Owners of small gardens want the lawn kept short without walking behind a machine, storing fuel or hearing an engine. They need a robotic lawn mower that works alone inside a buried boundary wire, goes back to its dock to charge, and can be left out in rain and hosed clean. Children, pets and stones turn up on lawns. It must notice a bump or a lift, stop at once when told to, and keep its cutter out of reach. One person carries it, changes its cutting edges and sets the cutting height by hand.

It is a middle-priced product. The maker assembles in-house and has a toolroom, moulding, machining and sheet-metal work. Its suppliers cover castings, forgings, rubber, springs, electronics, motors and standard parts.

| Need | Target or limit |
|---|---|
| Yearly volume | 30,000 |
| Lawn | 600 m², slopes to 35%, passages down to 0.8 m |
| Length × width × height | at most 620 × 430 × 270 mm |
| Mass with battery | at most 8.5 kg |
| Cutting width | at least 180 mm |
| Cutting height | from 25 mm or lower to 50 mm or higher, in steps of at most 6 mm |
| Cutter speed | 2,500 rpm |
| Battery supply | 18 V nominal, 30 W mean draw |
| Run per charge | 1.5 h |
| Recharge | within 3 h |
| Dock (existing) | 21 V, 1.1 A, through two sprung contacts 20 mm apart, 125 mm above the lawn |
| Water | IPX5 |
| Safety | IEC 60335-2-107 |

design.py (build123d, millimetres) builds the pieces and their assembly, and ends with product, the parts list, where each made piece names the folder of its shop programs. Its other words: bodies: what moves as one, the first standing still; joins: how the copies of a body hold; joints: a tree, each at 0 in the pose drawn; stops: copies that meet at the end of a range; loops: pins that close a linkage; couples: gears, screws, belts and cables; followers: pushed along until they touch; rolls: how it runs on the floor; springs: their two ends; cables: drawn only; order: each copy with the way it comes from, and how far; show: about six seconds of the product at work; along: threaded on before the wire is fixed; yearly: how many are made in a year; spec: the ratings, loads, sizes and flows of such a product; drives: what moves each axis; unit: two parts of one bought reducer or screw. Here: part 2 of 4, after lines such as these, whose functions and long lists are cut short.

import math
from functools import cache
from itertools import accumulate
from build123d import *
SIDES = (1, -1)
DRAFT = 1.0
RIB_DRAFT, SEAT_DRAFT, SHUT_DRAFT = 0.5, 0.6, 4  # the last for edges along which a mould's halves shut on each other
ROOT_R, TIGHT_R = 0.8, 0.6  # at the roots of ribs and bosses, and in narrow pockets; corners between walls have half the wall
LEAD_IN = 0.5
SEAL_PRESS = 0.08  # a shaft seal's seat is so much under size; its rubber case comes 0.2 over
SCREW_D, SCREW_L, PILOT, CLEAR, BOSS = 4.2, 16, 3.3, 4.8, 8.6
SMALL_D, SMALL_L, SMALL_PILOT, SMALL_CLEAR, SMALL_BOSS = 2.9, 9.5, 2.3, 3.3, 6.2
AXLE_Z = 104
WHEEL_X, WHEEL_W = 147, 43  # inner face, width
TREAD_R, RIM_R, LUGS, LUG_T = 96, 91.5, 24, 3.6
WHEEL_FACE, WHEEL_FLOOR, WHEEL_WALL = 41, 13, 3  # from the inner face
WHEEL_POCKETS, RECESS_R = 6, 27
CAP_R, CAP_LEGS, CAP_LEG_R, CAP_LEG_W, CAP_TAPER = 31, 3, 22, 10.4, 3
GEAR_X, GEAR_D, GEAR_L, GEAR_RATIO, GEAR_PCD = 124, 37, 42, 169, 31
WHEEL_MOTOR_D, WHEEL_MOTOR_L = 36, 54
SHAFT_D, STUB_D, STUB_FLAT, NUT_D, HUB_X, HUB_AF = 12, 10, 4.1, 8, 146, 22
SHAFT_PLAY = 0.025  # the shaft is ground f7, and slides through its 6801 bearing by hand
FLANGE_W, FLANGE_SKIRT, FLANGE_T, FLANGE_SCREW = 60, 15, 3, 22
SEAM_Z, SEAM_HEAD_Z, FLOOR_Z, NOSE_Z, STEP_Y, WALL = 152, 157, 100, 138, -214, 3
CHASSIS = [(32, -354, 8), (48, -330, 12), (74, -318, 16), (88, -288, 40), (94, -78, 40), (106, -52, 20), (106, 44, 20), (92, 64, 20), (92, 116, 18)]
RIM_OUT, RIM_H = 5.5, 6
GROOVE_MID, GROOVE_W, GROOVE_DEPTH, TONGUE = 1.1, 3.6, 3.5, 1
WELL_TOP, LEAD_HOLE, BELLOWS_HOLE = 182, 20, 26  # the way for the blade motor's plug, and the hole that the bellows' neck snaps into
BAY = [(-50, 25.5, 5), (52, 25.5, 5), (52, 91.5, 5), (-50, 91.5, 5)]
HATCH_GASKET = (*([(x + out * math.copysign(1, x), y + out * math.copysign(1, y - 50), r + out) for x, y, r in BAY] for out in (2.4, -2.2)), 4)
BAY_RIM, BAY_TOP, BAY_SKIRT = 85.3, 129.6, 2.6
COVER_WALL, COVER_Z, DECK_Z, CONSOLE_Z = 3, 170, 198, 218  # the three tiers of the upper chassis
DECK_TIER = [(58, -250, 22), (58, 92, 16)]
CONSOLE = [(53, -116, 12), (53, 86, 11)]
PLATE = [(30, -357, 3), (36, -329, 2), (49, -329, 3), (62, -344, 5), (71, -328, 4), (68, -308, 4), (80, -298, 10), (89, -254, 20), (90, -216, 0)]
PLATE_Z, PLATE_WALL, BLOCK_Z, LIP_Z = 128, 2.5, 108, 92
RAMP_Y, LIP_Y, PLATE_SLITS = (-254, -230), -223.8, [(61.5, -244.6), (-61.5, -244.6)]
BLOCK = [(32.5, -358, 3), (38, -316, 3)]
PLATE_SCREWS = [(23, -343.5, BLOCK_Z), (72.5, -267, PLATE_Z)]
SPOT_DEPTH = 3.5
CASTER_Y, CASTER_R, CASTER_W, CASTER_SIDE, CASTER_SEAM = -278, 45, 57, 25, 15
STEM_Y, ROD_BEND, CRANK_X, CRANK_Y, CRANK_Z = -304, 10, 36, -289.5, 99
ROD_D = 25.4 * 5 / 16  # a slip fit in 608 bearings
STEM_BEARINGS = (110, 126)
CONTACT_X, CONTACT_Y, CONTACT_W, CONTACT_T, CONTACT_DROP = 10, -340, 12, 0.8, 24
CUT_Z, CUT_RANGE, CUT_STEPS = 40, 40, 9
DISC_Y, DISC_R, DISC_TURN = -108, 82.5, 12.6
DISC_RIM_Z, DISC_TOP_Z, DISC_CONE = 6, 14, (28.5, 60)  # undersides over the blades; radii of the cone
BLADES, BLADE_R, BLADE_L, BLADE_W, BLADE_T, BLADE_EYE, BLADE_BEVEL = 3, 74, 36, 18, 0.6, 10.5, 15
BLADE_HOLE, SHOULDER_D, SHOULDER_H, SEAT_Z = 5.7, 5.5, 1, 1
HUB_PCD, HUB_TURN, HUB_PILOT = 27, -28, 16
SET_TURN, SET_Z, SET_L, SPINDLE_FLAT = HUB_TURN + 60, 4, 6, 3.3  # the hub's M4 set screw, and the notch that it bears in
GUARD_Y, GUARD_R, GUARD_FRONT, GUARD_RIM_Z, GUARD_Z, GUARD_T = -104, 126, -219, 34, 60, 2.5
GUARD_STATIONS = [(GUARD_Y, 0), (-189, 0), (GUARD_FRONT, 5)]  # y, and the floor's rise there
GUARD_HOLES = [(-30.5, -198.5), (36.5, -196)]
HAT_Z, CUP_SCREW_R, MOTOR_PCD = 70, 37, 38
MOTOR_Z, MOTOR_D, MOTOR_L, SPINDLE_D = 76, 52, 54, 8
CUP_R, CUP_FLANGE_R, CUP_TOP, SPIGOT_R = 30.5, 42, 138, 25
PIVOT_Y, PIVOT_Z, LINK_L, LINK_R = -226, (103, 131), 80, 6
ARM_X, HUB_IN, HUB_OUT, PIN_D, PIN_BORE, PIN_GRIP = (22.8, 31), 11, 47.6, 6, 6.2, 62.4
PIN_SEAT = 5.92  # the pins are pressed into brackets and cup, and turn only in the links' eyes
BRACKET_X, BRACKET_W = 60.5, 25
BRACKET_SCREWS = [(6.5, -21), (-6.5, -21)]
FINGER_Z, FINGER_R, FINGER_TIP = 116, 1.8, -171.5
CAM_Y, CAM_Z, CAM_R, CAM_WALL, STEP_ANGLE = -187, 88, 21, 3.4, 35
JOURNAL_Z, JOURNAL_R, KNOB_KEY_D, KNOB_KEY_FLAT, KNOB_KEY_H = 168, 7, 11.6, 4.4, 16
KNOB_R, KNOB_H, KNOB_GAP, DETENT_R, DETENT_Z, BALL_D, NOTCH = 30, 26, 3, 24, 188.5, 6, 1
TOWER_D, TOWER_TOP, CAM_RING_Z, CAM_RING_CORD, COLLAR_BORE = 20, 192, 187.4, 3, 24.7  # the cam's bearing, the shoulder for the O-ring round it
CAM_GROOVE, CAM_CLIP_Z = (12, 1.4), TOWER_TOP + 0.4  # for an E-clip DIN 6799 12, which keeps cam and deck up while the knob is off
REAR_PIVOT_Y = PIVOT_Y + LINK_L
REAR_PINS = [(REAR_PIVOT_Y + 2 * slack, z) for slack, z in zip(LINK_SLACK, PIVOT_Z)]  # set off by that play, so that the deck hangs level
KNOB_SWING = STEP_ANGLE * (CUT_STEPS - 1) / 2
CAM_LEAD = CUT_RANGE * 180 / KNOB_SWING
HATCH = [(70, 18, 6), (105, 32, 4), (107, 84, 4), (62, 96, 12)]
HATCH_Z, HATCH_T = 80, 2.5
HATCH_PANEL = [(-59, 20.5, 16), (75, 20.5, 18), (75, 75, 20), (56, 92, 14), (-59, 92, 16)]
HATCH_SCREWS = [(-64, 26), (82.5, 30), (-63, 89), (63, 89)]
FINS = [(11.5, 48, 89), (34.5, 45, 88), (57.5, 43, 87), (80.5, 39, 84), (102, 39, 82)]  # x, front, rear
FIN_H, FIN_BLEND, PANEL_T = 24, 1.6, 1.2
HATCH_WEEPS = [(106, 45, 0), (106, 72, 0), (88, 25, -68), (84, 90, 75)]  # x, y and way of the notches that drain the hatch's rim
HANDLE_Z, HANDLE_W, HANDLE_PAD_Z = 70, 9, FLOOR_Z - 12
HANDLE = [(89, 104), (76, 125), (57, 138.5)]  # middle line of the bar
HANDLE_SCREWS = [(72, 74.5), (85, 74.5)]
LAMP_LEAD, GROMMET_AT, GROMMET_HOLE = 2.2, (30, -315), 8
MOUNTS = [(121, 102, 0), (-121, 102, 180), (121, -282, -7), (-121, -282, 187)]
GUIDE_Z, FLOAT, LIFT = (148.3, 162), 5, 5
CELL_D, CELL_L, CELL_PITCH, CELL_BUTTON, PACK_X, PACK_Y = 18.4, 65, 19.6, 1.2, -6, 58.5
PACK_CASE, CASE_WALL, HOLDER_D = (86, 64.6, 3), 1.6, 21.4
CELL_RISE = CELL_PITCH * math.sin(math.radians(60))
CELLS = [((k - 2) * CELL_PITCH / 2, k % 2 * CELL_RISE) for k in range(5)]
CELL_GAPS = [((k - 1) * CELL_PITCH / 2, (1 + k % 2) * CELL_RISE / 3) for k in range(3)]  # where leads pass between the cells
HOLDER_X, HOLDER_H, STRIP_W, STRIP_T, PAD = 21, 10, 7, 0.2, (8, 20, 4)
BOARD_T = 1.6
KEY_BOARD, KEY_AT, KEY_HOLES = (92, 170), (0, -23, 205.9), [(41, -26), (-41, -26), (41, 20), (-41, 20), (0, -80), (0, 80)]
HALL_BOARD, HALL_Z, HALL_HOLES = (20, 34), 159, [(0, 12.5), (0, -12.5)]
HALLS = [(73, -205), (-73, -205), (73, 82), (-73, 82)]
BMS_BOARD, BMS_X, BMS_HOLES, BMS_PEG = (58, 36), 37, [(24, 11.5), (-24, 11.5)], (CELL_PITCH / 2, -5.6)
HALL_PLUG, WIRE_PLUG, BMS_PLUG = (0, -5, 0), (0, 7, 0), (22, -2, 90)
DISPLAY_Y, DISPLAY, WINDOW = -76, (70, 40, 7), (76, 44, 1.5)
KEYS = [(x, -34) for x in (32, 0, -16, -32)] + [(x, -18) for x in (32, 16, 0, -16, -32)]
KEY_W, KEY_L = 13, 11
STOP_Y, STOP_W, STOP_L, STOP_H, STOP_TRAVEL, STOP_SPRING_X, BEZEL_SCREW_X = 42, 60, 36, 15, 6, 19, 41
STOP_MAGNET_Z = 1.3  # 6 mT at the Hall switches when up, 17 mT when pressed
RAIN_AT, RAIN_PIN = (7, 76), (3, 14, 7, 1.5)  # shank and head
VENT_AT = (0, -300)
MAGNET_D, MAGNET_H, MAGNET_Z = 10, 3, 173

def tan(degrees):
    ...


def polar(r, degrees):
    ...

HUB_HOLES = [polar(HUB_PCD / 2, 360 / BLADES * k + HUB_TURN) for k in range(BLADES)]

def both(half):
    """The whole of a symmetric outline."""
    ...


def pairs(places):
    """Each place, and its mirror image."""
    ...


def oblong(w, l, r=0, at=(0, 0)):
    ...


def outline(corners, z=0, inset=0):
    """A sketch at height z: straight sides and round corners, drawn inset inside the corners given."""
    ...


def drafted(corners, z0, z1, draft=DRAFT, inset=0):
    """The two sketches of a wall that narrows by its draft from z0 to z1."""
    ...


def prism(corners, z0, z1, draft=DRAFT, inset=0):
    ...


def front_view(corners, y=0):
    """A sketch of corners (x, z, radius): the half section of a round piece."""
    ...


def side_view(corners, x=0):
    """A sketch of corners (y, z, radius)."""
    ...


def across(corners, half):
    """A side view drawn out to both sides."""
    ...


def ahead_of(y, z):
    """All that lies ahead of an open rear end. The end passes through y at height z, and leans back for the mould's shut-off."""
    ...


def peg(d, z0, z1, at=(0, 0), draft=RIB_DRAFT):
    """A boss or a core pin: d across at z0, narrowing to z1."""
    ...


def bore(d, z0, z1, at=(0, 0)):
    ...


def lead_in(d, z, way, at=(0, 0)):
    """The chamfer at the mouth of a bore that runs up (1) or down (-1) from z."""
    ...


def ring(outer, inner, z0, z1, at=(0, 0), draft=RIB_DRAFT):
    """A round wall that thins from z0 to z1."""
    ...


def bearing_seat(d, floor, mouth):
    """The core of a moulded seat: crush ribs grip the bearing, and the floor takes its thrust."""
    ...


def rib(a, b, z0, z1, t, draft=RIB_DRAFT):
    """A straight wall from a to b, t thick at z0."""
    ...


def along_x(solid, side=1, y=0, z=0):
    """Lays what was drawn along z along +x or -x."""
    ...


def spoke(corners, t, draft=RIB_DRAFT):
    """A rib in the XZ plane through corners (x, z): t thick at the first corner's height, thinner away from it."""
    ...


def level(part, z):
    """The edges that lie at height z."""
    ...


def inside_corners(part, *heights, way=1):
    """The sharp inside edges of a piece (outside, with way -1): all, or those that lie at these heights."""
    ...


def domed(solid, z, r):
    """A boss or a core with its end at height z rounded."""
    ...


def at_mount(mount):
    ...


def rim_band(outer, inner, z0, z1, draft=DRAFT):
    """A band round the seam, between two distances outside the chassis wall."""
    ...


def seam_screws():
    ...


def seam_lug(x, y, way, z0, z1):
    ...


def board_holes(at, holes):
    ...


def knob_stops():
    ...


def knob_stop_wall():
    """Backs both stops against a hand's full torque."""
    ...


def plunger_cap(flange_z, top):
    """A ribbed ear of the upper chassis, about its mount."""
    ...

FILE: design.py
def make_upper_chassis():
    plan, wall = both(CHASSIS), COVER_WALL
    flange_z, board_top = SEAM_Z + 3, KEY_AT[2] + BOARD_T
    tiers = [(plan, SEAM_Z, COVER_Z, 6), (both(DECK_TIER), COVER_Z - 1, DECK_Z, 3), (both(CONSOLE), DECK_Z - 1, CONSOLE_Z, 2)]
    def tier(corners, z0, z1, draft, inset):
        with BuildPart() as step:
            loft(drafted(corners, z0 - 1.5 * inset, z1 - inset, draft, inset - 1.5 * inset * tan(draft)), ruled=True)
            fillet(level(step.part, z1 - inset), 4.5 - inset)
        return step.part
    seam, cap_z, cam, detent = seam_screws(), GUIDE_Z[1] + 2 + LIFT, (0, CAM_Y), (0, CAM_Y + DETENT_R)
    display, bezel_screws = (0, DISPLAY_Y), pairs([(BEZEL_SCREW_X, STOP_Y)])
    stands = [(p, CONSOLE_Z, board_top) for p in board_holes(KEY_AT, KEY_HOLES)] + [(p, COVER_Z, HALL_Z) for at in HALLS for p in board_holes(at, HALL_HOLES)]
    with BuildPart() as cover:
        add([prism(plan, SEAM_Z, flange_z, DRAFT, -RIM_OUT), *[tier(*t, 0) for t in tiers]])
        fillet(inside_corners(cover.part), wall / 2)
        # the flange's screw lugs, and the ears that cap the lift plungers
        add([*[seam_lug(*screw, SEAM_Z, flange_z) for screw in seam], *[peg(BOSS + 0.4, SEAM_Z + 1, SEAM_HEAD_Z, (x, y)) for x, y, _ in seam],
             *[at_mount(m) * plunger_cap(flange_z, cap_z + wall) for m in MOUNTS[2:]]])
        add([tier(*t, wall) for t in tiers] + [domed(peg(19.8, SEAM_Z - 1, cap_z, m[:2]), cap_z, ROOT_R) for m in MOUNTS[2:]], mode=Mode.SUBTRACT)
        tongue = rim_band(GROOVE_MID + 1.4, GROOVE_MID - 1.4, SEAM_Z + 1, SEAM_Z - TONGUE)
        # at the height knob: a collar that slides over the O-ring, pocket for the detent, two stops, a pointer
        mouth = WELL_TOP + WALL + 1
        collar = peg(COLLAR_BORE + 4.6, DECK_Z - 2, mouth, cam) - peg(COLLAR_BORE, mouth, DECK_Z, cam) - peg(COLLAR_BORE + 1.2, mouth, mouth + 2, cam, 25)
        knob_seat = [collar, *[peg(10.4, DECK_Z - 1, end, detent) for end in (DETENT_Z - 2, DECK_Z + 2.4)],
                     *[peg(4, DECK_Z - 1, DECK_Z + 7, p) for p in knob_stops()], knob_stop_wall(), prism([(0, CAM_Y + KNOB_R + 5), (3, CAM_Y + KNOB_R + 11), (-3, CAM_Y + KNOB_R + 11)], DECK_Z - 1, DECK_Z + 0.8)]
        # on the console: the window's frame, pegs for the stop button's springs, bosses for its bezel and the rain electrodes
        console = [prism(oblong(80, 48, 5, display), CONSOLE_Z - 1, CONSOLE_Z + 1.5), *[peg(4.4, CONSOLE_Z - 1, CONSOLE_Z + 4, p, 2) for p in pairs([(STOP_SPRING_X, STOP_Y)])],
                   *[peg(SMALL_BOSS, CONSOLE_Z - 1, CONSOLE_Z - 9.4, p) for p in bezel_screws], *[peg(SMALL_BOSS + 0.6, CONSOLE_Z - 1, CONSOLE_Z - 8, p) for p in pairs([RAIN_AT])]]
        ribs = [*[rib((s * 56.5, y), (s * x, y), COVER_Z - 2, COVER_Z - 9, 1.8) for s in SIDES for x, y in ((88.6, -165), (90, -115), (103, -30), (103, 25))],
                *[rib((s * 18, -249), (s * 18, -350), COVER_Z - 1, COVER_Z - 6, 1.8) for s in SIDES]]
        add([tongue, *knob_seat, *console, *ribs, *[peg(SMALL_BOSS, top - 1, end, p) for p, top, end in stands]])
        roots = [e for e in inside_corners(cover.part, COVER_Z - wall, DECK_Z - wall, CONSOLE_Z - wall) if e.length > 5]
        fillet(roots + [e for e in inside_corners(cover.part, DECK_Z) if e.center().Y < CAM_Y], ROOT_R)
        openings = [prism(oblong(*WINDOW[:2], 3, display), CONSOLE_Z, CONSOLE_Z + 2, -DRAFT, -0.2), prism(oblong(64, 34, 1.5, display), CONSOLE_Z - 4, CONSOLE_Z + 1, -DRAFT),
                    *[prism(oblong(KEY_W + 0.6, KEY_L + 0.6, 2.3, key), CONSOLE_Z - 4, CONSOLE_Z + 1, -DRAFT) for key in KEYS],
                    peg(BALL_D + 0.4, DECK_Z + 3, DETENT_Z, detent), bore(2 * JOURNAL_R + 0.6, DECK_Z - 4, DECK_Z + 1, cam), lead_in(2 * JOURNAL_R + 0.6, DECK_Z - wall, 1, cam),
                    bore(6, COVER_Z - 4, COVER_Z + 1, VENT_AT), bore(GROMMET_HOLE, COVER_Z - 4, COVER_Z + 1, GROMMET_AT)]
        holes = [*[bore(CLEAR, SEAM_Z - 1, SEAM_HEAD_Z, (x, y)) for x, y, _ in seam], *[bore(RAIN_PIN[0] + 0.1, CONSOLE_Z - 9, CONSOLE_Z + 1, p) for p in pairs([RAIN_AT])],
                 *[peg(SMALL_PILOT, CONSOLE_Z + 1, CONSOLE_Z - 7.8, p, 0.25) for p in bezel_screws], *[peg(SMALL_PILOT, end, top - 1.8, p, 0.25) for p, top, end in stands]]
        add(openings + holes, mode=Mode.SUBTRACT)
    return cover.part


def plate_body(inset=0):
    """The nose plate's outside; with an inset, the room in it, open to the rear."""
    under = [(-400, PLATE_Z + inset), (RAMP_Y[0] + inset / 2, PLATE_Z + inset, 3 + inset), (RAMP_Y[1] + inset / 2, LIP_Z + inset, 3.5 - inset / 2), (-200, LIP_Z + inset), (-200, 150), (-400, 150)]
    block = both([(x + 0.5, y, r + 1) for x, y, r in BLOCK])
    return (prism(both(PLATE), NOSE_Z, LIP_Z - 1, DRAFT, inset) & across(under, 120) & ahead_of(LIP_Y, LIP_Z)) + prism(block, NOSE_Z, BLOCK_Z + inset, DRAFT, inset)


def slit_lands():
    """Blunt the web between each drain slit and its bracket's notch, on the ramp's inner side"""
    return [prism(oblong(14, 3, 0, (x, y + 2.2)), LIP_Z + 23, PLATE_Z, -SHUT_DRAFT) for x, y in PLATE_SLITS]


def contact_notches():
    return [prism(oblong(CONTACT_W + 1.4, 12, 0, (s * CONTACT_X, BLOCK[0][1])), NOSE_Z + 1, NOSE_Z - 2.6, 3) for s in SIDES]


def make_nose_plate():
    """Closes the nose from below and carries the caster."""
    low, high = STEM_BEARINGS
    with BuildPart() as plate:
        add(plate_body())
        add(plate_body(PLATE_WALL), mode=Mode.SUBTRACT)
        fillet(inside_corners(plate.part, PLATE_Z + PLATE_WALL, BLOCK_Z + PLATE_WALL), 1)
        # housing of the caster's stem
        add([peg(28.4, PLATE_Z + 1, low - 1, (0, STEM_Y)), peg(28.4, PLATE_Z + 1, high + 7.5, (0, STEM_Y))])
        add([Pos(0, STEM_Y) * Rot(0, 0, a) * spoke([(12.5, PLATE_Z + 1), (46, PLATE_Z + 1), (45, NOSE_Z - 3), (12.6, high + 7)], 2) for a in (10, 65, 115, 170)])
        add([Pos(0, STEM_Y) * Rot(0, 0, a) * spoke([(12.5, PLATE_Z + 1), (26, PLATE_Z + 1), (12.6, low)], 2) for a in (50, 130)])
        add([peg(13, z + 1, z + SPOT_DEPTH + PLATE_WALL, (x, y)) for x, y, z in pairs(PLATE_SCREWS)])
        fillet(inside_corners(plate.part, PLATE_Z, PLATE_Z + PLATE_WALL, BLOCK_Z + PLATE_WALL), ROOT_R)
        with Locations((0, STEM_Y)):  # press seats for two 608 bearings
            add([bearing_seat(22, low + 7, low - 1), bearing_seat(22, high, high + 7.5), peg(20, low + 6, high + 1), lead_in(22, low - 1, 1), lead_in(22, high + 7.5, -1)], mode=Mode.SUBTRACT)
        for x, y, z in pairs(PLATE_SCREWS):
            add([peg(9, z - 1, z + SPOT_DEPTH, (x, y)), bore(CLEAR, z, z + 8, (x, y))], mode=Mode.SUBTRACT)
        # notches for the hinge brackets, the links and the charging contacts
        add([prism(oblong(BRACKET_W + 3.6, 40, 1, (s * (BRACKET_X + 0.8), PIVOT_Y + 5)), NOSE_Z, LIP_Z - 1, 0) for s in SIDES], mode=Mode.SUBTRACT)
        add(prism(oblong(66, 20, 0, (0, -218)), LIP_Z + 10, LIP_Z - 1, 0), mode=Mode.SUBTRACT)
        add(contact_notches(), mode=Mode.SUBTRACT)
        add([prism(oblong(13, 2.4, 0.6, at), LIP_Z + 14, PLATE_Z) for at in PLATE_SLITS] + slit_lands(), mode=Mode.SUBTRACT)  # a drain slit ahead of each bracket
    return plate.part


CONTACT_BEND, CONTACT_REACH, CONTACT_TAIL = 2.4, CONTACT_Y - BLOCK[0][1] + 1, 6


def make_charging_contact():
    """An angle of bronze strip, about its screw hole"""
    face, t = -CONTACT_REACH, CONTACT_T
    with BuildPart() as contact:
        extrude(side_view([(CONTACT_TAIL, 0), (face, 0, CONTACT_BEND + t), (face, -CONTACT_DROP), (face + t, -CONTACT_DROP), (face + t, -t, CONTACT_BEND), (CONTACT_TAIL, -t)]), CONTACT_W / 2, both=True)
        Hole(1.6, 5)
    return contact.part


def hatch_fin(x, front, rear):
    """A fin that keeps fingers from the blades, blended into the hatch or its raised panel."""
    root, tip = HATCH_Z - PANEL_T * (abs(x) < HATCH_PANEL[1][0]), HATCH_Z - FIN_H
    plan = oblong(4, rear - front + 0.6, 1.9, (x, (front + rear) / 2))
    side = [(front - 3, HATCH_Z + 1), (rear + 3, HATCH_Z + 1), (rear + 3, HATCH_Z - 3), (rear - 0.6, HATCH_Z - 3), (rear - 4, tip, 3), (rear - 12, tip, 6), (front + 1, HATCH_Z - 3), (front - 3, HATCH_Z - 3)]
    with BuildPart() as fin:
        add(prism(plan, HATCH_Z + 0.5, tip - 1, 2))
        if abs(x) < FINS[-1][0]:
            add(prism(plan, HATCH_Z + 0.5, root, DRAFT, -FIN_BLEND - 0.2))
            fillet(fin.faces().filter_by(Plane.XY).sort_by(Axis.Z)[1].inner_wires()[0].edges(), FIN_BLEND)
        add(Pos(x, 0) * across(side, 6), mode=Mode.INTERSECT)
    return fin.part


def hatch_weeps():
    top = HATCH_Z + HATCH_T
    return [Pos(s * x, y) * Rot(0, 0, s * way) * prism(oblong(7, 8), top + 4, top, 5) for x, y, way in HATCH_WEEPS for s in SIDES]


def make_battery_hatch():
    under, top = HATCH_Z, HATCH_Z + HATCH_T
    with BuildPart() as hatch:
        loft(drafted(both(HATCH), top + 4, under, 3), ruled=True)
        fillet(level(hatch.part, under), 1.5)
        loft(drafted(both(HATCH), top + 4, top, 3, 1.8), ruled=True, mode=Mode.SUBTRACT)
        add(hatch_weeps(), mode=Mode.SUBTRACT)
        loft(drafted(HATCH_PANEL, under + 0.5, under - PANEL_T, 30), ruled=True)
        add([hatch_fin(*fin) for fin in pairs(FINS)])
        add(prism(BAY, top - 1, BAY_RIM, DRAFT, 2.3) - prism(BAY, top - 2, BAY_RIM + 1, -DRAFT, 4.4))  # locates the gasket and carries the pack
        for p in HATCH_SCREWS:
            add(peg(12.6, top - 1, top + SPOT_DEPTH, p))
            add([peg(9, under - 2, under + SPOT_DEPTH, p), bore(CLEAR, under, under + 8, p)], mode=Mode.SUBTRACT)
    return hatch.part


def make_hatch_gasket():
    """Foam frame between hatch and bay"""
    outer, inner, thickness = HATCH_GASKET
    with BuildPart() as gasket:
        extrude(outline(outer) - outline(inner), thickness)
    return gasket.part


def handle_step(inset=0):
    """What is cut from under the handle's pads; its rear face ends the bar."""
    y = HANDLE[0][1] + inset
    return across([(40, 40), (y + 3, 40), (y - 1, HANDLE_PAD_Z + inset, 3), (40, HANDLE_PAD_Z + inset)], 120)


def handle_drains():
    """A slot in each end of the hollow bar"""
    (x, y), floor = HANDLE[0], HANDLE_Z + 2.6
    side = [(y + 5, floor), (y + 5.5, FLOOR_Z), (y - 2.5, FLOOR_Z), (y, floor)]
    return [across(side, 100) & rib((s * (x - 1), y - 5), (s * (x - 1), y + 8), FLOOR_Z + 1, floor - 1, 3) for s in SIDES]


def make_handle():
    """A hollow bar across the tail, open on top, with a pad at each end."""
    (x0, y0), (x1, y1), (x2, y2) = HANDLE
    w = HANDLE_W / 2 + 0.8
    outer = [(63, 67, 3), (x0 + 4, 67, 3), (x0 + w, y0 + 1.5, 12), (x1 + 0.75 * w, y1 + 0.7 * w, 40), (x2 + 2, y2 + w, 24)]
    inner = [(x2 - 2, y2 - w, 14), (x1 - 0.75 * w, y1 - 0.7 * w, 30), (x0 - w, y0 - 2, 4), (71.5, 94, 4.5), (70.5, 84, 3), (63, 82, 3)]
    plan = outer + [(-x, y, r) for x, y, r in outer[::-1] + inner[::-1]] + inner
    def bar(inset):
        with BuildPart() as solid:
            levels = [(FLOOR_Z, 0), (HANDLE_Z + 2.4 + inset / 2, 0.8), (HANDLE_Z + 0.7 + inset * 0.8, 1.5), (HANDLE_Z + inset, 2.6)]
            loft([outline(plan, z, inset + lean) for z, lean in levels[:2 if inset else 4]], ruled=True)
            add(handle_step(inset), mode=Mode.SUBTRACT)
        return solid.part
    with BuildPart() as handle:
        add(bar(0))
        add(bar(2.6) - prism(oblong(200, 30, 0, (0, 67)), FLOOR_Z + 1, HANDLE_Z, -DRAFT), mode=Mode.SUBTRACT)
        fillet([e for e in inside_corners(handle.part) if e.center().Z < FLOOR_Z - 1], ROOT_R)
        add(rib((0, y2 - 3.2), (0, y2 + 3.2), HANDLE_Z + 2, FLOOR_Z - 2, 2))
        add(handle_drains(), mode=Mode.SUBTRACT)
        add([prism(oblong(24.4, 9.6, 2, (s * 78, HANDLE_SCREWS[0][1])), HANDLE_PAD_Z - 1, FLOOR_Z - 3) for s in SIDES], mode=Mode.SUBTRACT)  # pockets for the screws
        fillet(inside_corners(handle.part, FLOOR_Z - 3) + [e for e in inside_corners(handle.part) if abs(e.center().X) < 2 and e.length > 20], TIGHT_R)
        add([bore(CLEAR, HANDLE_PAD_Z, FLOOR_Z + 1, p) for p in pairs(HANDLE_SCREWS)], mode=Mode.SUBTRACT)
    return handle.part


# Wheels, drives and caster; round pieces are built along z, outward from the mower

def hexagon(af, r=0):
    return [(*polar(af / 2 / math.cos(math.pi / 6), 60 * k), r) for k in range(6)]


def flatted(d, flat, z0, z1, draft=0):
    """A round with one flat, that far from the axis."""
    return peg(d, z0, z1, draft=draft) & prism([(-d, -d), (flat, -d), (flat, d), (-d, d)], z0, z1, draft)


def make_wheel_core():
    t, face, floor = WHEEL_WALL, WHEEL_FACE, WHEEL_FLOOR
    pocket = [(40, -7, 6), (80, -27, 6), (80, 27, 6), (40, 7, 6)]
    with BuildPart() as core:
        revolve(front_view([(RIM_R, 0), (RIM_R - 0.8, face), (RECESS_R + 0.5, face, 1.5), (RECESS_R, floor + t, 1.5), (0, floor + t), (0, floor), (RECESS_R + t - 0.1, floor, 3),
                            (RECESS_R + t + 0.5, face - t, 1), (RIM_R - t - 0.7, face - t, 1), (RIM_R - t, 0)]), Axis.Z)
        with PolarLocations(0, WHEEL_POCKETS):  # pockets between the spokes, which bulge on the inner side
            add(prism([(x, y, r + 3) for x, y, r in pocket], face - 1, face - 19, 14, -t))
            add(prism([(x, y, r + 3) for x, y, r in pocket], face + 1, face - 16, 14, -0.5), mode=Mode.SUBTRACT)
        with PolarLocations(0, WHEEL_POCKETS, 180 / WHEEL_POCKETS):
            add(spoke([(RECESS_R + 2, face - 2), (RIM_R - 2, face - 2), (RIM_R - 2, 8), (60, 20), (RECESS_R + 2, floor + 1)], 2.2))
        loft(drafted(hexagon(HUB_AF + 6.6, 3), floor + 1, 2, RIB_DRAFT), ruled=True)
        with PolarLocations(0, CAP_LEGS, 60):
            add(spoke([(15, floor + 1), (RECESS_R + 1, floor + 1), (15, 3)], 2.2))
        add([prism(hexagon(HUB_AF + 0.35, 1), 1, floor, RIB_DRAFT), prism(hexagon(HUB_AF + 0.35, 1), 2, 2 + 1.5 * LEAD_IN, 45, -LEAD_IN), bore(HUB_NOSE_D + 0.3, floor - 1, floor + t + 1)], mode=Mode.SUBTRACT)
        with PolarLocations(CAP_LEG_R, CAP_LEGS):  # slots for the cap's legs
            add(prism(oblong(3.6, 8.8), floor - 1, floor + t + 1, -DRAFT), mode=Mode.SUBTRACT)
    return core.part


def make_tread():
    mid = WHEEL_W / 2
    def lug(end):
        ends = [[(TREAD_R - 1, -LUG_T / 2 - 0.3 + thin), (AXLE_Z, -LUG_T / 2 + 0.3 + thin, 0.8), (AXLE_Z, LUG_T / 2 - 0.3 - thin, 0.8), (TREAD_R - 1, LUG_T / 2 + 0.3 - thin)] for thin in (0, 0.25)]
        return Solid.make_loft([outline(ends[0], mid).outer_wire(), outline([(min(c[0], AXLE_Z - 0.25), *c[1:]) for c in ends[1]], end).outer_wire()], ruled=True)
    with BuildPart() as tread:
        revolve(front_view([(RIM_R, 0), (TREAD_R, 0, 1), (TREAD_R + 0.4, mid - 1.2), (TREAD_R + 3, mid - 1), (TREAD_R + 3.1, mid), (TREAD_R + 3, mid + 1), (TREAD_R + 0.4, mid + 1.2),
                            (TREAD_R, WHEEL_W, 2), (RIM_R - 6, WHEEL_W), (RIM_R - 6.2, WHEEL_FACE), (RIM_R - 0.8, WHEEL_FACE)]), Axis.Z)
        with PolarLocations(0, LUGS):
            add(lug(1.2))
        with PolarLocations(0, LUGS, 180 / LUGS):
            add(lug(WHEEL_W - 0.4))
    return tread.part


CAP_HOOK = WHEEL_FLOOR - WHEEL_FACE - 0.2


def cap_leg(section):
    """A radial section, as wide as the tapered legs"""
    return Pos(CAP_LEG_R, 0) * Rot(0, 0, -90) * (across(section, CAP_LEG_W) & prism(oblong(CAP_LEG_W, 30), 3, CAP_HOOK - 5, CAP_TAPER))


def cap_slot():
    """The window over a hook, which also takes a blade to prise the cap off"""
    return cap_leg([(1.5, CAP_HOOK), (2.5, CAP_HOOK), (2.5 + (3 - CAP_HOOK) * tan(CAP_TAPER), 3), (1.1, 3)])


def make_wheel_cap():
    """Snaps over the wheel nut; its underside is z = 0"""
    hook = CAP_HOOK
    with BuildPart() as cap:
        revolve(front_view([(0, 0), (CAP_R, 0), (CAP_R - 0.05, 2, 0.8), (0, 2)]), Axis.Z)
        with PolarLocations(RECESS_R - 2.3, CAP_LEGS, 60):  # ribs that centre it
            add(prism(oblong(5, 1.6), 1, -5))
        with PolarLocations(0, CAP_LEGS):
            add(cap_leg([(-1.2, 1), (1.3, 1), (1.6, hook), (2.4, hook), (2.4, hook - 0.6), (0.9, hook - 4), (-0.2, hook - 4)]))
            add(cap_slot(), mode=Mode.SUBTRACT)
    return cap.part


HUB_LEVELS, HUB_FLANGE_D, HUB_NOSE_D = (3, 14, 16.9), 29, 17  # tops of flange, hexagon and nose


def hub_bore(z0, z1):
    return flatted(STUB_D + 0.06, STUB_FLAT + 0.04, z0, z1)


def make_drive_hub():
    flange, body, nose = HUB_LEVELS
    with BuildPart() as hub:
        add(bore(HUB_FLANGE_D, 0, flange))
        extrude(outline(hexagon(HUB_AF, 1.5), flange), body - flange)
        add(bore(HUB_NOSE_D, body, nose))
        add(hub_bore(-1, nose + 1), mode=Mode.SUBTRACT)
    return hub.part


def make_drive_flange():
    """Carries gear motor, bearing and seal, and caps the seat in the chassis; z = 0 is the gearbox's face."""
    t, square = FLANGE_T, oblong(FLANGE_W, FLANGE_W, 4)
    with BuildPart() as flange:
        loft(drafted(square, -FLANGE_SKIRT, t + 3, RIB_DRAFT), ruled=True)
        loft(drafted(square, -FLANGE_SKIRT, 0, RIB_DRAFT, 2.3), ruled=True, mode=Mode.SUBTRACT)
        loft(drafted(square, t + 3, t, DRAFT, 2.2), ruled=True, mode=Mode.SUBTRACT)
        add([ring(42.6, 38.2, t - 1, 14, draft=DRAFT), peg(27.4, t - 1, 16, draft=DRAFT)])  # dirt collar, boss
        fillet(inside_corners(flange.part), ROOT_R)
        # pilot of the gearbox, press seats for the 6801 bearing and the 12 x 22 seal, groove for the O-ring
        add([bore(18.1, -1, t), bearing_seat(21, t, t + 5.5), peg(22 - 2 * SEAL_PRESS, t + 5.5, 16, draft=-SEAT_DRAFT), ring(43.6, 38.4, 0, 1.5, draft=DRAFT)], mode=Mode.SUBTRACT)
        add([lead_in(18.1, 0, 1), lead_in(20.7, t + 5.5, -1), lead_in(22, 16, -1)], mode=Mode.SUBTRACT)
        with PolarLocations(GEAR_PCD / 2, 4):
            add([bore(3.4, -1, t), peg(6.2, t, 17, draft=-DRAFT)], mode=Mode.SUBTRACT)
        with GridLocations(2 * FLANGE_SCREW, 2 * FLANGE_SCREW, 2, 2):
            add(bore(CLEAR, -1, t + 1), mode=Mode.SUBTRACT)
    return flange.part


def make_wheel_gearbox():
    with BuildPart() as gearbox:
        revolve(front_view([(SHAFT_D / 2 + 0.03, 2), (9, 2), (9, 0), (GEAR_D / 2, 0, 0.5), (GEAR_D / 2, -GEAR_L, 0.5), (4, -GEAR_L), (4, 3 - GEAR_L), (15.5, 3 - GEAR_L), (15.5, -9), (SHAFT_D / 2 + 0.03, -9)]), Axis.Z)
        with PolarLocations(GEAR_PCD / 2, 4):
            add(bore(3, 0, -7), mode=Mode.SUBTRACT)
    return gearbox.part


HUB_SEAT = HUB_X - GEAR_X
THREAD_ENDS = (HUB_SEAT + HUB_LEVELS[2] - 1, HUB_SEAT + 31)


def make_gearbox_output():
    """Planet carriers and output shaft, with a shoulder and a flat for the hub, and an M8 end."""
    with BuildPart() as output:
        add([bore(28, -9.2, 4 - GEAR_L), bore(SHAFT_D - SHAFT_PLAY, -10, HUB_SEAT), flatted(STUB_D, STUB_FLAT, HUB_SEAT, THREAD_ENDS[0]), bore(NUT_D, *THREAD_ENDS)])
        chamfer(level(output.part, THREAD_ENDS[1]), LEAD_IN)
        chamfer(max(level(output.part, HUB_SEAT), key=lambda edge: edge.length), 0.3)  # leads bearing and seal on
        add(bore(6.4, 3 - GEAR_L, 12 - GEAR_L), mode=Mode.SUBTRACT)
    return output.part


def stator(d, length, shaft, rotor):
    """A brushless motor's can with its wound stator and two bearing shields, from z = 0 down."""
    r = shaft / 2 + 0.02
    return front_view([(r, 0), (d / 2, 0, 0.8), (d / 2, -length, 1.5), (0, -length), (0, 3 - length), (r, 3 - length), (r, 11 - length), (rotor / 2 + 0.5, 11 - length), (rotor / 2 + 0.5, -9), (r, -9)])


def make_wheel_motor():
    with BuildPart() as motor:
        revolve(stator(WHEEL_MOTOR_D, WHEEL_MOTOR_L, 4, 17), Axis.Z)
    return motor.part


def make_wheel_rotor():
    """Magnet, shaft and sun pinion."""
    with BuildPart() as rotor:
        add([bore(4, 3.3 - WHEEL_MOTOR_L, 5), bore(17, 11.2 - WHEEL_MOTOR_L, -9.2), bore(6, 4.5, 11)])
    return rotor.part


CASTER_BORE, CASTER_SPIGOT = CASTER_R - 3.6, 2.5  # the cover's spigot centres it in the barrel for welding


def caster_side(start, rim, ribs_to):
    """A side of the caster with its bearing's seat; its hub runs from start, and rim is its tread from the shoulder round the seam to the inside."""
    r, w, side = CASTER_R, CASTER_W / 2, CASTER_SIDE
    run, rib_r = (side - 8 - start) * tan(0.6), rim[-1][0] + 1
    with BuildPart() as shell:
        revolve(front_view([*rim[::-1], (r - 3.6, w, 11), (r - 18, w, 4), (18, side, 3), (9.6, side), (9.7 + run, start), (13 - run, start), (13, side - 8),
                            (13.4, side - 2.6, 0.8), (18.4, side - 2.6, 5), (r - 17.6, w - 2.6, 1.5), (r - 5.8, w - 2.6, 8.4)]), Axis.Z)
        with PolarLocations(0, 6):
            add(spoke([(r - 18, w - 1.2), (r - 12, w - 1.2), (r - 6.5, w - 4), (rib_r, w - 10), (rib_r, ribs_to), (11.4, ribs_to), (12.1, side - 1.3), (18.5, side - 1.3)], 2.1))
        add([bearing_seat(22, side - 7, side), lead_in(22, side, -1)], mode=Mode.SUBTRACT)  # for a 608 bearing
    return shell.part


def caster_seam(way):
    """The crowned tread's edge at the seam, which is broken to a fine groove."""
    r = CASTER_R - 0.5 - 3.1 * (CASTER_SEAM - 10) / (CASTER_W / 2 - 10)
    return [(r - way * 0.07, way * (CASTER_SEAM + way * 0.4)), (r - 0.5, way * CASTER_SEAM)]


def make_caster_barrel():
    """z = 0 is its crown; it is open toward -z, where the cover is welded on."""
    r = CASTER_R
    return caster_side(-CASTER_SEAM, [(r - 0.5, 10, 60), (r, 0), (r - 0.5, -10, 60), *caster_seam(-1), (CASTER_BORE, -CASTER_SEAM), (CASTER_BORE - 0.4, 10, 57)], CASTER_SPIGOT + 1 - CASTER_SEAM)


def make_caster_cover():
    """z = 0 is the barrel's crown."""
    end = CASTER_SEAM - CASTER_SPIGOT
    return caster_side(CASTER_SEAM, [*caster_seam(1), (CASTER_BORE - 0.05, CASTER_SEAM), (CASTER_BORE - 0.1, end + 0.5), (CASTER_BORE - 0.5, end), (CASTER_BORE - 1.6, end)], CASTER_SEAM + 1)


CASTER_BEARING = CASTER_SIDE - 7
ROD_PATH = [(-CASTER_SIDE - 4.2, CASTER_Y, CASTER_R), (CRANK_X, CASTER_Y, CASTER_R), (CRANK_X, CRANK_Y, CRANK_Z), (0, STEM_Y, CRANK_Z), (0, STEM_Y, STEM_BEARINGS[1] + 11.2)]


def make_caster_rod():
    """Axle, crank and stem in one."""
    with BuildPart() as rod:
        with BuildLine() as path:
            FilletPolyline(*ROD_PATH, radius=ROD_BEND)
        with BuildSketch(Plane(ROD_PATH[0], z_dir=(1, 0, 0))):
            Circle(ROD_D / 2)
        sweep(path=path.wire())
    return rod.part

# Cutting deck

def guard_section(lift=0):
    """Half of the guard's section: floor, flared wall and rolled rim."""
    r, t, floor, rim = GUARD_R, GUARD_T, GUARD_Z + lift, GUARD_RIM_Z
    return [(0, floor), (r - 19, floor, 6), (r - 8.6, rim, 3.2), (r - 0.2, rim, 3.6), (r, rim + 8), (r - t, rim + 8), (r - t - 0.15, rim + t, 1.1), (r - 6.9, rim + t, 0.9), (r - 17.3, floor + t, 6 + t), (0, floor + t)]


def cup_screws():
    return [polar(CUP_SCREW_R, 45 + 90 * k) for k in range(4)]


def guard_pan(section, past=0):
    """A half section carried round the disc and on to the raised front lip, or so far past it."""
    stations = GUARD_STATIONS + [(GUARD_FRONT - past, GUARD_STATIONS[-1][1])] * bool(past)
    with BuildPart() as pan:
        add(Pos(0, GUARD_Y) * Solid.revolve(front_view(section(0)), 180, Axis.Z))
        for s in SIDES:
            loft([front_view([(s * x, *rest) for x, *rest in section(lift)], y) for y, lift in stations], ruled=True)
    return pan.part


def guard_cuts():
    """The raked front ends, and the window behind the disc."""
    return [across([(GUARD_FRONT - 1, GUARD_Z + 3), (-203, GUARD_RIM_Z - 1), (GUARD_FRONT - 2.6, GUARD_RIM_Z - 1)], GUARD_R + 1),
            prism(both([(103, -66, 5), (103, -58, 3), (130, -20), (130, 30)]), GUARD_Z - 8, GUARD_Z + 12, -3) - peg(93, GUARD_Z - 8, GUARD_Z + 12, (0, DISC_Y), DRAFT)]


def make_guard():
    with BuildPart() as guard:
        add(guard_pan(guard_section))
        # raised seat for the motor plate, and its ribs
        add(peg(90, GUARD_Z + 1, HAT_Z + GUARD_T, (0, DISC_Y), 3))
        add([peg(85.6, GUARD_Z - 1, HAT_Z, (0, DISC_Y), 3), bore(49, HAT_Z - 1, HAT_Z + 4, (0, DISC_Y))], mode=Mode.SUBTRACT)
        fillet(inside_corners(guard.part, GUARD_Z + GUARD_T, HAT_Z), 1.2)
        fillet(max(level(guard.part, HAT_Z + GUARD_T), key=lambda edge: edge.length), 2.4)
        add([Pos(0, DISC_Y) * Rot(0, 0, a) * spoke([(43.6, GUARD_Z + 1), (76, GUARD_Z + 1), (75.9, GUARD_Z + 4), (43.7, HAT_Z)], 2) for a in (20, 160, 195, 345, 230, 310)])
        fillet([edge for edge in inside_corners(guard.part, GUARD_Z + GUARD_T) if edge.length > 10], ROOT_R)
        add(guard_cuts(), mode=Mode.SUBTRACT)
        # notch for the links, and two holes ahead of the disc
        extrude(outline(both([(55, -221), (36, -212, 4), (33, -205.5, 4)]), GUARD_Z - 1), 10, dir=(0, 0, 1), mode=Mode.SUBTRACT)
        add([bore(10, GUARD_Z - 1, GUARD_Z + 8, p) for p in GUARD_HOLES], mode=Mode.SUBTRACT)
        add([bore(CLEAR, HAT_Z - 1, HAT_Z + 4, (x, y + DISC_Y)) for x, y in cup_screws()], mode=Mode.SUBTRACT)
    return guard.part


def make_motor_plate():
    """Carries the blade motor and its seal; z = 0 is the motor's face"""
    under = HAT_Z + GUARD_T - MOTOR_Z
    with BuildPart() as plate:
        add([peg(2 * CUP_FLANGE_R, 0, under), peg(27.4, -1, -10.2), ring(48.4, 46.6, -1, under - 2)])
        add([bore(22 - SEAL_PRESS, 1, -8.2), lead_in(22, 0, -1), bore(10, 0, -11), ring(65.2, 60, 0, -1.5, draft=DRAFT)], mode=Mode.SUBTRACT)
        with PolarLocations(MOTOR_PCD / 2, 4):
            add(bore(4.4, 1, under - 1), mode=Mode.SUBTRACT)
        with Locations(*cup_screws()):
            add(bore(CLEAR, 1, under - 1), mode=Mode.SUBTRACT)
    return plate.part


FINGER_PROP = [(REAR_PIVOT_Y - DISC_Y - 7 - z * tan(SHUT_DRAFT), z) for z in (0, FINGER_Z - MOTOR_Z)]  # the leaning front of the rib under the finger, on the cup


def make_motor_cup():
    """Shuts the motor in and hangs it on the links; z = 0 is the motor's face"""
    top, pin_y, wall = CUP_TOP - MOTOR_Z, PIVOT_Y + LINK_L - DISC_Y, 2.5
    finger_z, tip = FINGER_Z - MOTOR_Z, FINGER_TIP - DISC_Y
    with BuildPart() as cup:
        revolve(front_view([(0, 0), (CUP_FLANGE_R, 0), (CUP_FLANGE_R - 0.1, 3), (CUP_R, 3, 1.5), (CUP_R - 0.8, top, 1.5), (SPIGOT_R, top), (SPIGOT_R - 0.1, top + 4.8), (SPIGOT_R - 0.9, top + 6), (SPIGOT_R - 2.2, top + 6), (SPIGOT_R - 2.3, top), (0, top)]), Axis.Z)
        for x, t in ((-20.6, 4), (0, 4.4), (20.6, 4)):  # lugs for the links' pins
            add(rib((x, pin_y - 7), (x, -19), 0, top - 1, t))
        add(Rot(0, 0, 90) * spoke([FINGER_PROP[0], (pin_y - 5, 0), (pin_y - 5, finger_z), FINGER_PROP[1]], 4.4))
        add(prism(both([(22.4, pin_y - 6.8), (22.4, -20)]), 0, 3))
        fillet([e for e in inside_corners(cup.part) if e.length > 8], TIGHT_R)
        finger = [(-FINGER_R, finger_z - FINGER_R, FINGER_R - 0.01), (FINGER_R, finger_z - FINGER_R, FINGER_R - 0.01), (FINGER_R, finger_z), (FINGER_R - 0.2, finger_z + 9), (0.2 - FINGER_R, finger_z + 9), (-FINGER_R, finger_z)]
        add(Solid.extrude(front_view(finger, tip), (0, pin_y - 6 - tip, 0)) & across([(tip, 0), (0, 0), (0, 70), (pin_y, finger_z + 11), (tip + 0.2, finger_z + 2), (tip, finger_z)], 5))
        with Locations(*cup_screws()):
            add(peg(BOSS, 1, 13))
            add(peg(PILOT + 0.1, 0, 11.4, draft=0.75), mode=Mode.SUBTRACT)
        fillet([e for e in inside_corners(cup.part, 3) if e.is_closed], ROOT_R)
        add([domed(peg(2 * (CUP_R - wall), -1, top - wall, draft=0.75), top - wall, wall / 2), bore(LEAD_HOLE, top - 4, top + 7)], mode=Mode.SUBTRACT)
        add([along_x(bore(PIN_SEAT, -24, 24), 1, y - DISC_Y, z - MOTOR_Z) for y, z in REAR_PINS], mode=Mode.SUBTRACT)
    return cup.part


BELLOWS_L, BELLOWS_CUFF, BELLOWS_FOLDS = WELL_TOP - CUP_TOP, (SPIGOT_R - 0.5, 6), (20.5, 38, 4)  # the cuff's bore and length; the corners and number of the folds
BELLOWS_WALL, BELLOWS_BENDS, BELLOWS_FLANGE, BELLOWS_NOSE = 3.6, (0.4, 1.3), 2, 5  # the wall is radial, and 0.9 across a flank


def bellows_folds(outside):
    """The inner or outer line of the deck's bellows, from its cuff to its flange."""
    (r, cuff), (root, crest, count), top = BELLOWS_CUFF, BELLOWS_FOLDS, BELLOWS_L - BELLOWS_FLANGE
    step, out = (top - cuff - 0.5) / count / 2, BELLOWS_WALL * outside
    waves = [((crest if k % 2 else root) + out, cuff + k * step, BELLOWS_BENDS[k % 2 == outside]) for k in range(1, 2 * count)]
    return [(r + out, 0), (r + out, cuff), *waves, (r + out, top - 0.5), (r + out, top + BELLOWS_FLANGE * outside)]


def make_deck_bellows():
    """Takes the blade motor's lead from the cup into the chassis, dry. It ends in a grommet that is pulled through the well's roof from above"""
    way, neck, roof = LEAD_HOLE / 2, BELLOWS_HOLE / 2 + 0.3, BELLOWS_L + WALL
    grommet = [(way, BELLOWS_L - BELLOWS_FLANGE), (way, roof + BELLOWS_NOSE), (way + 1.4, roof + BELLOWS_NOSE), (neck + 0.9, roof + 1), (neck + 0.9, roof), (neck, roof), (neck, BELLOWS_L)]
    with BuildPart() as bellows:
        revolve(front_view(bellows_folds(False) + grommet + bellows_folds(True)[::-1]), Axis.Z)
    return bellows.part


def make_deck_link():
    """About its front pivot"""
    r, (arm, eye) = LINK_R, ARM_X
    with BuildPart() as link:
        for s in SIDES:
            add([along_x(bore(2 * r, HUB_IN, HUB_OUT), s), along_x(bore(2 * r, arm, eye), s, LINK_L)])
            add([rib((s * (arm + 2.2), 2), (s * (arm + 2.2), LINK_L - 2), 0, end, 3.8, DRAFT) for end in (r - 0.8, 0.8 - r)])
            add([prism([(s * (arm + 2), 2), (s * 42, 2), (s * 42, 6), (s * (eye - 1), 45), (s * (eye - 1), LINK_L - 3), (s * (arm + 2), LINK_L - 3)], 0, end) for end in (1.3, -1.3)])
            add([prism(oblong(arm + 2 - HUB_IN - 1, 9, 0, (s * (arm + HUB_IN + 3) / 2, 7.5)), 0, end) for end in (1.3, -1.3)])
        add([rib((-arm - 2, 12), (arm + 2, 12), 0, end, 3.8, DRAFT) for end in (r - 1.2, 1.2 - r)])
        add([along_x(bore(PIN_BORE, -60, 60), 1, y) for y in (0, LINK_L)], mode=Mode.SUBTRACT)
    return link.part


def make_hinge_bracket():
    """Holds the front pins of both links; built about the lower pin."""
    top, bottom = NOSE_Z - PIVOT_Z[0], LIP_Z + 1 - PIVOT_Z[0]
    box = oblong(BRACKET_W, 22, 1.5, (0, -2.5))
    with BuildPart() as bracket:
        loft(drafted(box, top, bottom, RIB_DRAFT), ruled=True)
        loft(drafted(oblong(BRACKET_W - 0.4, 20, 3, (0, -17)), top, top - 3), ruled=True)
        add(Rot(0, 0, 90) * spoke([(-12, top - 1), (-26, top - 1), (-25.8, top - 6), (-21, top - 13), (-12, top - 16)], 3))  # gusset between the screws
        loft(drafted(box, top, bottom + 2.4, RIB_DRAFT, 3), ruled=True, mode=Mode.SUBTRACT)
        add(prism(oblong(9, 14, 0.8, (0, -2.6)), bottom + 3, bottom - 1, -DRAFT), mode=Mode.SUBTRACT)  # drain, which shows the pin
        add([along_x(bore(PIN_SEAT, -20, 20), 1, 0, z - PIVOT_Z[0]) for z in PIVOT_Z], mode=Mode.SUBTRACT)
        add([bore(CLEAR, top - 4, top + 1, p) for p in BRACKET_SCREWS], mode=Mode.SUBTRACT)
    return bracket.part


PIN_HEAD, PIN_GROOVE, PIN_TIP = (9, 2), (5, 0.8), 2.4


def make_hinge_pin():
    """Headed, with a groove for an E-clip DIN 6799 5; the shank runs down from z = 0."""
    r, groove, end = PIN_D / 2, PIN_GRIP + PIN_GROOVE[1], PIN_GRIP + PIN_GROOVE[1] + PIN_TIP
    with BuildPart() as pin:
        revolve(front_view([(0, PIN_HEAD[1]), (PIN_HEAD[0] / 2, PIN_HEAD[1], 0.5), (PIN_HEAD[0] / 2, 0), (r, 0), (r, -PIN_GRIP), (PIN_GROOVE[0] / 2, -PIN_GRIP), (PIN_GROOVE[0] / 2, -groove),
                            (r, -groove), (r, 0.6 - end), (r - 0.6, -end), (0, -end)]), Axis.Z)
    return pin.part


def make_height_cam():
    """A drum whose rim is the ramp that the cup's finger rests on, and its spindle; z = 0 is its floor"""
    journal, neck, ends = JOURNAL_Z - CAM_Z, DECK_Z - CAM_Z, KNOB_SWING + 12
    slope = math.atan(CAM_LEAD / (2 * math.pi * (CAM_R - CAM_WALL)))
    middle = FINGER_Z - CAM_Z - FINGER_R / math.cos(slope)  # the ramp's height under the finger
    rise = CAM_LEAD * ends / 360
    edges = [Edge.make_helix(CAM_LEAD, 2 * rise, r, (0, 0, middle - rise)).rotate(Axis.Z, 90 - ends) for r in (CAM_R - 5, CAM_R + 2)]
    with BuildPart() as cam:
        core = peg(19, 0, journal, draft=0.75)
        add([peg(2 * CAM_R, 0, middle + rise - 0.3, draft=0.75), core])
        add(peg(2 * (CAM_R - CAM_WALL) - 0.6, 2.5, 60, draft=-0.75) - core, mode=Mode.SUBTRACT)
        add(Solid.extrude(Face.make_surface_from_curves(*edges), (0, 0, 60)), mode=Mode.SUBTRACT)
        add([peg(2 * JOURNAL_R, journal, neck), flatted(KNOB_KEY_D, KNOB_KEY_FLAT, neck, neck + KNOB_KEY_H, RIB_DRAFT).rotate(Axis.Z, 90)])
        chamfer(level(cam.part, neck + KNOB_KEY_H), LEAD_IN)
        add(ring(2 * JOURNAL_R + 1, CAM_GROOVE[0], CAM_CLIP_Z - CAM_Z, CAM_CLIP_Z - CAM_Z + CAM_GROOVE[1], draft=0), mode=Mode.SUBTRACT)
        add([peg(13.6, -1, journal - 2.5, draft=DRAFT), peg(9, journal - 3, neck - 2.5, draft=DRAFT), peg(PILOT + 0.15, neck + KNOB_KEY_H, neck - 3, draft=0.75)], mode=Mode.SUBTRACT)
        with PolarLocations(13.6, 4, 45):
            add(bore(5, -1, 3), mode=Mode.SUBTRACT)  # drains
    return cam.part


def make_height_knob():
    """z = 0 is the face of its hub, which bears on the chassis"""
    base, key = KNOB_GAP, KNOB_KEY_H
    def grip(inset):
        return [(*polar(23 if k % 2 else 17.5, 22.5 * k), 4.5 if k % 2 else 6) for k in range(16)], base + 1 - inset * 2, KNOB_H - inset, 3, inset
    with BuildPart() as knob:
        add(peg(2 * KNOB_R, base, base + 3.2))
        add(prism(*grip(0)))
        add(prism(*grip(2.2)), mode=Mode.SUBTRACT)
        add(peg(17.4, KNOB_H - 1, 0, draft=DRAFT))
        fillet(inside_corners(knob.part), 1.1)
        fillet(level(knob.part, KNOB_H), 3.2)
        add([flatted(KNOB_KEY_D + 0.15, KNOB_KEY_FLAT + 0.08, 0, key, RIB_DRAFT).rotate(Axis.Z, 90), bore(CLEAR, key, KNOB_H), peg(9.2, KNOB_H + 1, key + 3, draft=DRAFT)], mode=Mode.SUBTRACT)
        add(rib((0, KNOB_R - 2), (0, KNOB_R + 4), base, base + 3, 5))  # stop lug
        with PolarLocations(DETENT_R, CUT_STEPS, 90 - KNOB_SWING, STEP_ANGLE * CUT_STEPS):
            with Locations((0, 0, base + NOTCH - BALL_D / 2)):
                Sphere(BALL_D / 2 + 0.02, mode=Mode.SUBTRACT)
            add(prism(oblong(4.4, 1, 0, (3, 0)), base + 3.5, base + 2.7, 5), mode=Mode.SUBTRACT)  # a tick for each cutting height
    return knob.part


def make_blade_motor():
    """z = 0 is its face; the can stands above it."""
    with BuildPart() as motor:
        revolve(Rot(180, 0, 0) * stator(MOTOR_D, MOTOR_L, SPINDLE_D, 26), Axis.Z)
        add(ring(21.9, SPINDLE_D + 0.04, 0, -1, draft=0))
        with PolarLocations(MOTOR_PCD / 2, 4):
            add(bore(4, 0, 7), mode=Mode.SUBTRACT)
    return motor.part


DISC_T = 3
HUB_Z = CUT_Z + DISC_TOP_Z + DISC_T
HUB_FLANGE, HUB_CAP, HUB_BORE = (37, 8), 6, (SPINDLE_D + 0.02, -2.5)  # diameters and heights


def make_blade_rotor():
    """Its shaft ends on the floor of the hub's bore; the notch faces +x."""
    seat = HUB_Z - MOTOR_Z
    with BuildPart() as rotor:
        add([bore(SPINDLE_D, seat + HUB_BORE[1], MOTOR_L - 3.3), bore(26, 9.2, MOTOR_L - 11.2)])
        chamfer(level(rotor.part, seat + HUB_BORE[1]), LEAD_IN)
        add(prism(oblong(2, SPINDLE_D, 0, (SPINDLE_FLAT + 1, 0)), seat + SET_Z - 2.5, seat + SET_Z + 2.5, 0), mode=Mode.SUBTRACT)
    return rotor.part


def make_disc_hub():
    """z = 0 is the face that the disc lies on; the pilot shows as the cap in the disc's middle."""
    d, t = HUB_FLANGE
    with BuildPart() as hub:
        revolve(front_view([(0, -HUB_CAP), (HUB_PILOT / 2 - 1, -HUB_CAP), (HUB_PILOT / 2, 1 - HUB_CAP), (HUB_PILOT / 2, 0), (d / 2, 0), (d / 2, t), (0, t)]), Axis.Z)
        add([bore(HUB_BORE[0], t, HUB_BORE[1]), peg(HUB_BORE[0] + 0.6, t, t - 0.5, draft=45)], mode=Mode.SUBTRACT)
        add(Rot(0, 0, SET_TURN) * along_x(bore(4, 0, d), 1, 0, SET_Z), mode=Mode.SUBTRACT)
        with Locations(*HUB_HOLES):
            add(bore(4, -1, t + 1), mode=Mode.SUBTRACT)
    return hub.part


def make_disc():
    """z = 0 is the blades' underside."""
    rim, top, (inner, outer), t = DISC_RIM_Z, DISC_TOP_Z, DISC_CONE, DISC_T
    with BuildPart() as disc:
        revolve(front_view([(HUB_PILOT / 2 + 0.1, top), (inner, top), (outer, rim), (DISC_R - 1.6, rim), (DISC_R - 1.4, rim - 0.6), (DISC_R, rim - 0.6), (DISC_R - 0.2, rim + t - 0.4), (outer + 0.3, rim + t - 0.4),
                            (inner + 0.4, top + t), (HUB_PILOT / 2 + 0.1, top + t)]), Axis.Z)
        # each blade's seat: a boss for the insert, a curved ridge, and ribs
        ridge = ring(75, 71.8, rim + 1, SEAT_Z + 1, (98.7, 0)) & peg(2 * DISC_R - 1.2, rim + 1, 0)
        ramps = [Pos(BLADE_R, 0) * Rot(0, 0, s * 105) * spoke([(3, rim + 1), (40, rim + 1), (27, SEAT_Z + 1.2), (3, SEAT_Z + 1.2)], 1.8) for s in SIDES]
        webs = [rib((64, y), (80.4, y), rim + 1, SEAT_Z + 1.4, 1.6) for y in (-11, 11)]
        with PolarLocations(0, BLADES):
            add(ridge.fuse(*ramps, *webs, peg(11, rim + 1, SEAT_Z, (BLADE_R, 0))))
            add(bore(5, 0, rim + t, (BLADE_R, 0)), mode=Mode.SUBTRACT)
        with Locations(*HUB_HOLES):
            add(bore(4.4, top - 1, top + t + 1), mode=Mode.SUBTRACT)
    return disc.part


def make_blade():
    """Both long edges are ground; it reaches from its pivot along +x."""
    ground = BLADE_T / tan(BLADE_BEVEL)
    with BuildPart() as blade:
        extrude(side_view([(-BLADE_W / 2, BLADE_T), (ground - BLADE_W / 2, 0), (BLADE_W / 2 - ground, 0), (BLADE_W / 2, BLADE_T)], -BLADE_EYE), BLADE_L, dir=(1, 0, 0))
        Hole(BLADE_HOLE / 2, 5)
    return blade.part


BLADE_SCREW, THREAD_RELIEF = (8.8, 2.8, 7), (3.1, 0.9)  # head diameter and height, length of the M4 thread; the groove that lets the shoulder seat


def make_blade_screw():
    """A shoulder screw: the blade swings on the shoulder. z = 0 is under the head."""
    (d, h, thread), neck, start = BLADE_SCREW, THREAD_RELIEF[0] / 2, SHOULDER_H + THREAD_RELIEF[1]
    with BuildPart() as screw:
        revolve(front_view([(0, h), (d / 2, h, 2), (d / 2, 0), (SHOULDER_D / 2, 0), (SHOULDER_D / 2, -SHOULDER_H), (neck, -SHOULDER_H), (neck, -start), (2, -start),
                            (2, -SHOULDER_H - thread), (0, -SHOULDER_H - thread)]), Axis.Z)
        extrude(outline(cross(2.2, 0.5), h), 1.8, dir=(0, 0, -1), mode=Mode.SUBTRACT)
    return screw.part


def cross(reach, half):
    """The recess for a cross-head driver."""
    arm = [(half, -half), (reach, -half), (reach, half)]
    return [(x * c - y * s, x * s + y * c) for c, s in ((1, 0), (0, 1), (-1, 0), (0, -1)) for x, y in arm]


# Controls

STOP_Z = CONSOLE_Z + STOP_TRAVEL


def make_stop_button():
    """z = 0 is its flange's underside."""
    face, wall = oblong(STOP_W, STOP_L, 6), 2.4
    with BuildPart() as button:
        loft(drafted(face, 0, STOP_H), ruled=True)
        fillet(level(button.part, STOP_H), 3)
        loft(drafted(face, 0, 2, DRAFT, -2.8), ruled=True)
        loft(drafted(face, -1, STOP_H - wall, DRAFT, wall - 0.2), ruled=True, mode=Mode.SUBTRACT)
        add([peg(MAGNET_D + 3.6, STOP_H - 1, 0.5), *[peg(4.2, STOP_H - 1, STOP_H - wall - 4, (s * STOP_SPRING_X, 0), 2) for s in SIDES]])
        fillet(inside_corners(button.part), wall / 2)
        add([peg(MAGNET_D + 0.1, STOP_MAGNET_Z + MAGNET_H, 0, draft=-DRAFT), peg(MAGNET_D - 1.4, 0, STOP_H - wall)], mode=Mode.SUBTRACT)
    return button.part


def bezel_drains():
    return [prism(oblong(6, STOP_L + 14, 0, (s * 14, 0)), 0, 1.5, 5) for s in SIDES]


def make_stop_bezel():
    """Guides the stop button and keeps it in; z = 0 is the console."""
    face, ledge = oblong(STOP_W, STOP_L, 6), STOP_TRAVEL + 2
    with BuildPart() as bezel:
        loft(drafted(face, 0, ledge + 2.4, DRAFT, -5.8), ruled=True)
        loft(drafted(face, ledge, ledge + 5, DRAFT, -2.8), ruled=True)
        loft(drafted(oblong(2 * BEZEL_SCREW_X + 9, 9, 4.4), 0, 2.5), ruled=True)
        loft(drafted(face, 0, ledge, DRAFT, -3.3), ruled=True, mode=Mode.SUBTRACT)
        loft(drafted(face, ledge, ledge + 5, -DRAFT, -0.5), ruled=True, mode=Mode.SUBTRACT)
        loft(drafted(face, ledge, ledge + 1, 45, -1.2), ruled=True, mode=Mode.SUBTRACT)  # leads the button in, and clears the root of its flange
        add([bore(SMALL_CLEAR, -1, 4, (s * BEZEL_SCREW_X, 0)) for s in SIDES], mode=Mode.SUBTRACT)
        add(bezel_drains(), mode=Mode.SUBTRACT)
    return bezel.part


KEY_TOP = KEY_AT[2] + BOARD_T
KEY_SWITCH_H, KEYMAT = 5.1, (84, 34, 3, (0, -26))


def make_keymat():
    """Bonded under the console, where it seals the key holes; z = 0 is the keypad board's top."""
    roof, plan = CONSOLE_Z - COVER_WALL - KEY_TOP, oblong(*KEYMAT)
    with BuildPart() as mat:
        loft(drafted(plan, 0, roof), ruled=True)
        loft(drafted(plan, -1, roof - 1.2, DRAFT, 2), ruled=True, mode=Mode.SUBTRACT)
        add(rib((-40.5, -26), (40.5, -26), roof - 1, 0, 2))
        with Locations(*KEYS):
            add(prism(oblong(KEY_W, KEY_L, 2), roof - 0.5, roof + 4.5, 2))
            add(prism(oblong(KEY_W - 3, KEY_L - 3, 1), roof - 2, roof + 2.7, 2), mode=Mode.SUBTRACT)
            add(peg(3.8, roof + 3, KEY_SWITCH_H + 0.2, draft=2))
    return mat.part


def make_window():
    with BuildPart() as window:
        extrude(outline(oblong(*WINDOW[:2], 3)), WINDOW[2])
    return window.part


def make_rain_electrode():
    d, length, head, high = RAIN_PIN
    with BuildPart() as electrode:
        revolve(front_view([(0, high), (head / 2, high, 1), (head / 2, 0), (d / 2, 0), (d / 2, 0.4 - length), (d / 2 - 0.4, -length), (0, -length)]), Axis.Z)
    return electrode.part


# Battery pack and bare boards

def make_cell_holder():
    """Five rings that the cells' ends are bonded into, and two posts for the protection board."""
    posts = [(x, y + CELL_RISE / 2) for x, y in BMS_HOLES]
    with BuildPart() as holder:
        add([peg(HOLDER_D, 0, HOLDER_H, cell, 0.8) for cell in CELLS])
        add([peg(SMALL_BOSS + 0.2, 0, BMS_X - HOLDER_X, post, 0.8) for post in posts])
        add([rib((x * 0.93, y), (x * 0.7, y - 2), 0, HOLDER_H - 0.5, 2.4) for x, y in posts])
        add([peg(3, 0, BMS_X - HOLDER_X, at, 1) for at in pairs([BMS_PEG])])
        add([peg(CELL_D + 0.32, 0, HOLDER_H, cell, 0.8) for cell in CELLS] + [peg(2.4, HOLDER_H, 0, gap, 0.8) for gap in CELL_GAPS], mode=Mode.SUBTRACT)
        add([peg(SMALL_PILOT + 0.1, BMS_X - HOLDER_X, 1.8, post, 0.8) for post in posts], mode=Mode.SUBTRACT)
    return holder.part


def make_cell_strip():
    """Joins two cells; a balance lead is soldered to its middle."""
    with BuildPart() as strip:
        extrude(outline(oblong(CELL_PITCH + STRIP_W, STRIP_W, 1)), STRIP_T)
    return strip.part


TAB, TAB_HOLE, TAB_TURN = oblong(15, STRIP_W, 1, (4, 0)), (9, 0), 70


def make_cell_tab():
    """The pack's pole, about the cell's middle."""
    with BuildPart() as tab:
        extrude(outline(TAB), STRIP_T)
        with Locations(TAB_HOLE):
            Hole(1, 2)
    return tab.part


CASE_SEAM, CASE_STEP = CELL_RISE / 2 + BMS_PLUG[1], 1.2
CASE_ENDS = (-HOLDER_D / 2 - CASE_WALL, CELL_RISE + HOLDER_D / 2 + 0.1 + CASE_WALL)
